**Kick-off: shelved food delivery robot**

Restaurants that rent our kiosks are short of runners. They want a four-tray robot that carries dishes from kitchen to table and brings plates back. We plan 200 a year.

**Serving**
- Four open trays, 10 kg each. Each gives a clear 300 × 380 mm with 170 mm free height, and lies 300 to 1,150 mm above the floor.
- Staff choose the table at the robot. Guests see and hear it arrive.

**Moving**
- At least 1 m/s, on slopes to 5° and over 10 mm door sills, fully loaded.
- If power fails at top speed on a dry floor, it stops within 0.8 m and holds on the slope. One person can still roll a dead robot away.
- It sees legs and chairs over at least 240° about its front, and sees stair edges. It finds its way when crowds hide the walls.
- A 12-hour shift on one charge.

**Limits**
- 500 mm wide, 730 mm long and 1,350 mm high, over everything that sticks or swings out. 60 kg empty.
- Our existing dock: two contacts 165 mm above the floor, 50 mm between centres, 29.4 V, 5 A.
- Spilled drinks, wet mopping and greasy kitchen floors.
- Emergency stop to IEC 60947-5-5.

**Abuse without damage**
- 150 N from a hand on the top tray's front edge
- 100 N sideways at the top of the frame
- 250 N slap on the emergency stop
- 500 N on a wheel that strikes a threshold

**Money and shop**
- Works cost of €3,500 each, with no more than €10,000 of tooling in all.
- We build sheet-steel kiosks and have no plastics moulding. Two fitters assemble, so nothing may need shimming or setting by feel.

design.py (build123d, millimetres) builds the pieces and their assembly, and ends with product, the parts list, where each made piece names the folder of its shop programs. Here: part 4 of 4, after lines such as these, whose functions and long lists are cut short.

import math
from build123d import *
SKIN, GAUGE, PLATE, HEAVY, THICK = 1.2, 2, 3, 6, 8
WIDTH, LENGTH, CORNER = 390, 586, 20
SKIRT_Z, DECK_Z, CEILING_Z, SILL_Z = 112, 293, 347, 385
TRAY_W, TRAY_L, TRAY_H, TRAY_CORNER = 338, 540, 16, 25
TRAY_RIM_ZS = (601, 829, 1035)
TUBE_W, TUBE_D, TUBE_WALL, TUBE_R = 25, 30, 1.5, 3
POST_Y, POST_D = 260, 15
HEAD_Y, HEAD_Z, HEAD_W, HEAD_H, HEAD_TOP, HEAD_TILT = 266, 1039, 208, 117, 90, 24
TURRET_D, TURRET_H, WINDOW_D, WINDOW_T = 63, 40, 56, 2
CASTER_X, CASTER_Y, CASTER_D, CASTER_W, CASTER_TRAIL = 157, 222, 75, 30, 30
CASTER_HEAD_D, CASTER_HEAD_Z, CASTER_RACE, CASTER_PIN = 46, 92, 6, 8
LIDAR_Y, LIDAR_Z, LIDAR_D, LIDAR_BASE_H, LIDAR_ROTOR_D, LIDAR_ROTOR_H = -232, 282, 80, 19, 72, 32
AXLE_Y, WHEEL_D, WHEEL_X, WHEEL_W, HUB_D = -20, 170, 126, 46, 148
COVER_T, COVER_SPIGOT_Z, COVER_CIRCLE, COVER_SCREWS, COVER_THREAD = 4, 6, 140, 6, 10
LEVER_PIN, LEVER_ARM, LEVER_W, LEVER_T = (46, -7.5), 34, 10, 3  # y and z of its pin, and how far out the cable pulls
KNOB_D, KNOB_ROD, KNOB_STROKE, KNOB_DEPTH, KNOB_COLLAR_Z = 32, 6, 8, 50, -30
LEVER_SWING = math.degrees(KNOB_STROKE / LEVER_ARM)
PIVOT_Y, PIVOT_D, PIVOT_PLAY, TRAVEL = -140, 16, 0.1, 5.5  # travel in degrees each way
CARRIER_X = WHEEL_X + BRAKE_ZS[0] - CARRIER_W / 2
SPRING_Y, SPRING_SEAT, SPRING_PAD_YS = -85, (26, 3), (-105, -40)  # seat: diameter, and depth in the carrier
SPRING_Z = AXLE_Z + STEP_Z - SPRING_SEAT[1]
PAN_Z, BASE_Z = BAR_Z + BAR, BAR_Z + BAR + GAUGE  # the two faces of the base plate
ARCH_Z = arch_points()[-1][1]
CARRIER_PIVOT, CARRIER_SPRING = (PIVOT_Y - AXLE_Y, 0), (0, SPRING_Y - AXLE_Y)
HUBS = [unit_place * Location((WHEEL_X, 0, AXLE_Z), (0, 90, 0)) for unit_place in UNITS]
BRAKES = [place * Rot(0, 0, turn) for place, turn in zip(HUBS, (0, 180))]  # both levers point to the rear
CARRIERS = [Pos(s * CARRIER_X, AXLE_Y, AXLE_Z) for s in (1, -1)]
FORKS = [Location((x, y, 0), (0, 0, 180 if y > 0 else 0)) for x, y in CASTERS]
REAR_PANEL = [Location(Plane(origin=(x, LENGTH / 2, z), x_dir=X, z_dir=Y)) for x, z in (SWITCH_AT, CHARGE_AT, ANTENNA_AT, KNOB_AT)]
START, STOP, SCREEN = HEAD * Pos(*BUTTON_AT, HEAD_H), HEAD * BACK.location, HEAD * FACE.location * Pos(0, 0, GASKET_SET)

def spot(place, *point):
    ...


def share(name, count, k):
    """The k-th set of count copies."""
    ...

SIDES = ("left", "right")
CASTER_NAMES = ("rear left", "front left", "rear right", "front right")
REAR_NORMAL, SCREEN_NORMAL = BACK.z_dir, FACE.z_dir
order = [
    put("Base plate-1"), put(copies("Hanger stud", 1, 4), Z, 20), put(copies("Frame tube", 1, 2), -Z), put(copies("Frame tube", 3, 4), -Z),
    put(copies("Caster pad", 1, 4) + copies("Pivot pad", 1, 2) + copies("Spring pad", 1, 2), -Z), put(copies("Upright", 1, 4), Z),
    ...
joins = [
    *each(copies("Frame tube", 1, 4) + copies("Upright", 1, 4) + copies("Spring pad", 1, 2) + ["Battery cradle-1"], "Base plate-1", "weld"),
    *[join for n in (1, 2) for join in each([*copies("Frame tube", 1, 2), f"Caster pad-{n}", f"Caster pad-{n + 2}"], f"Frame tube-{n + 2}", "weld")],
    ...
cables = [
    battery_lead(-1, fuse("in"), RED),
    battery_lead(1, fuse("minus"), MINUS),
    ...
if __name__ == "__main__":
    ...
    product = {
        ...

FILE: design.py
        "bodies": {
            "frame": ["Base plate-1"],
            **{f"{side} carrier": [f"{name}-{k + 1}" for name in ("Carrier", "Wheel spring", "Axle cap", "Axle", "Axle clip", "Brake body", "Wave washer", "Lead gland", "Stator core", "Stator winding",
                                                                  "Hall board", "Encoder head", "Cover bearing inner", "Shell bearing inner")]
               + [copy for name, count in (("Guide bush", 2), ("Buffer", 2), ("Lead sleeve", 2), ("Cap screw", 4), ("Brake screw", 2), ("Hall screw", 2), ("Encoder screw", 2))
                  for copy in share(name, count, k)] for k, side in enumerate(SIDES)},
            **{f"{side} lever": [f"Brake lever-{k + 1}"] for k, side in enumerate(SIDES)},
            "knob": ["Release knob-1"],
            **{f"{side} wheel": [f"{name}-{k + 1}" for name in ("Hub shell", "Hub cover", "Tyre", "Magnet ring", "Encoder ring", "Lip seal", "Brake disc", "Cover bearing outer", "Shell bearing outer")]
               + share("Cover screw", COVER_SCREWS, k) for k, side in enumerate(SIDES)},
            **{f"{name} fork": [f"Caster fork-{k + 1}"] for k, name in enumerate(CASTER_NAMES)},
            **{f"{name} roller": [f"Caster wheel-{k + 1}"] for k, name in enumerate(CASTER_NAMES)},
            "scanner": ["Lidar rotor-1"]},
        "joins": joins,
        "joints": [
            *[{"name": f"{side} suspension", "type": "hinge", "on": "frame", "moves": f"{side} carrier", "at": spot(place, 0, *CARRIER_PIVOT), "axis": [1, 0, 0], "range": [-TRAVEL, TRAVEL]}
              for side, place in zip(SIDES, CARRIERS)],
            *[{"name": f"{side} wheel", "type": "hinge", "on": f"{side} carrier", "moves": f"{side} wheel", "at": spot(place, 0, 0, (COVER_T + WHEEL_W) / 2), "axis": [1, 0, 0]} for side, place in zip(SIDES, HUBS)],
            *[{"name": f"{name} swivel", "type": "hinge", "on": "frame", "moves": f"{name} fork", "at": spot(place, 0, 0, SKIRT_Z - CASTER_RACE), "axis": [0, 0, 1]} for name, place in zip(CASTER_NAMES, FORKS)],
            *[{"name": f"{name} caster", "type": "hinge", "on": f"{name} fork", "moves": f"{name} roller", "at": spot(place, 0, -CASTER_TRAIL, CASTER_D / 2), "axis": [1, 0, 0]} for name, place in zip(CASTER_NAMES, FORKS)],
            {"name": "brake release", "type": "slide", "on": "frame", "moves": "knob", "at": spot(REAR_PANEL[3], 0, 0, 0), "axis": [0, 1, 0], "range": [0, KNOB_STROKE],
             "holds_by": ["Release guide-1", "Release knob-1"]},
            *[{"name": f"{side} brake lever", "type": "hinge", "on": f"{side} carrier", "moves": f"{side} lever", "at": spot(place, 0, *LEVER_PIN), "axis": [0, 0, s], "range": [0, LEVER_SWING]}
              for side, place, s in zip(SIDES, BRAKES, (1, -1))],
            {"name": "lidar", "type": "hinge", "on": "frame", "moves": "scanner", "at": [0, LIDAR_Y, LIDAR_Z + LIDAR_BASE_H], "axis": [0, 0, 1]}],
        "couples": [{"follows": f"{side} brake lever", "drive": "brake release", "ratio": LEVER_SWING / KNOB_STROKE, "cable": True} for side in SIDES],
        "stops": [{"joint": f"{side} suspension", "at": at, "between": [buffer_copy, other]} for k, side in enumerate(SIDES)
                  for at, buffer_copy, other in zip((-TRAVEL, TRAVEL), share("Buffer", 2, k), ("Frame tube-4", f"Spring pad-{k + 1}"))],
        "springs": [{"copy": f"Wheel spring-{k + 1}", "from": [f"{side} carrier", [x, SPRING_Y, SPRING_Z]], "to": ["frame", [x, SPRING_Y, PAN_Z]]}
                    for k, (side, x) in enumerate(zip(SIDES, (CARRIER_X, -CARRIER_X)))],
        # Braking eases the trailing wheels, so the tyres slip before the rear casters can lift.
        "drives": [
            *[{"joint": f"{side} wheel", "by": [f"Stator core-{k + 1}", f"Magnet ring-{k + 1}"], "rated": 6, "peak": 13, "speed": 810, "brake": True} for k, side in enumerate(SIDES)],
            {"joint": "lidar", "by": ["Lidar base-1", "Lidar rotor-1"], "rated": 0.01, "peak": 0.03, "speed": 3600, "brake": False}],
        "rolls": {"along": [0, -1, 0], "wheels": [*[[f"{side} wheel", f"Tyre-{k + 1}"] for k, side in enumerate(SIDES)], *[[f"{name} caster", f"Caster wheel-{k + 1}"] for k, name in enumerate(CASTER_NAMES)]]},
        "tools": [{"on": f"{name} tray-1", "at": [0, 0, z - TRAY_H + SKIN], "payload_kg": 10} for name, z in zip(("Bottom", "Lower", "Middle", "Top"), (SILL_Z, *TRAY_RIM_ZS))],
        "carries": [{"on": [f"{name} tray-1"], "newtons": 100} for name in ("Bottom", "Lower", "Middle", "Top")],
        "cables": cables,
        "order": order,
        "show": [
            {"move": {"front left swivel": 180, "front right swivel": -180, "lidar": 360}, "seconds": 1},
            {"move": {"roll": 700, "lidar": 1440}, "seconds": 2.5},
            {"light": True, "seconds": 0.5},
            {"move": {"front left swivel": 0, "front right swivel": 0, "rear left swivel": 180, "rear right swivel": -180, "lidar": 1800}, "seconds": 1},
            {"move": {"roll": 0, "lidar": 2880}, "seconds": 2}],
        # It draws 45 W standing ready, and its wheels 30 W more for under half of a shift.
        "spec": {"size": [WIDTH, None, HEAD_Z + HEAD_H + TURRET_H], "grams": 46000, "volts": 25.9, "watts": 58, "run_hours": 12,
                 "loads": [{"on": "Top tray-1", "newtons": 150, "way": [0, 0, -1], "at": [0, -TRAY_L / 2, TRAY_RIM_ZS[2]]},
                           {"on": "Left arch-1", "newtons": 100, "way": [-1, 0, 0], "at": [WIDTH / 2, POST_Y - 2 * TUBE_D, round(ARCH_Z)]},
                           {"on": "Stop button-1", "newtons": 250, "way": list(-REAR_NORMAL), "at": spot(STOP, 0, 0, 22)},
                           {"on": "Caster stem-2", "newtons": 500, "way": [0, 0.7, 0.7], "at": [CASTER_X, -CASTER_Y, CASTER_D / 2]}]},
    }
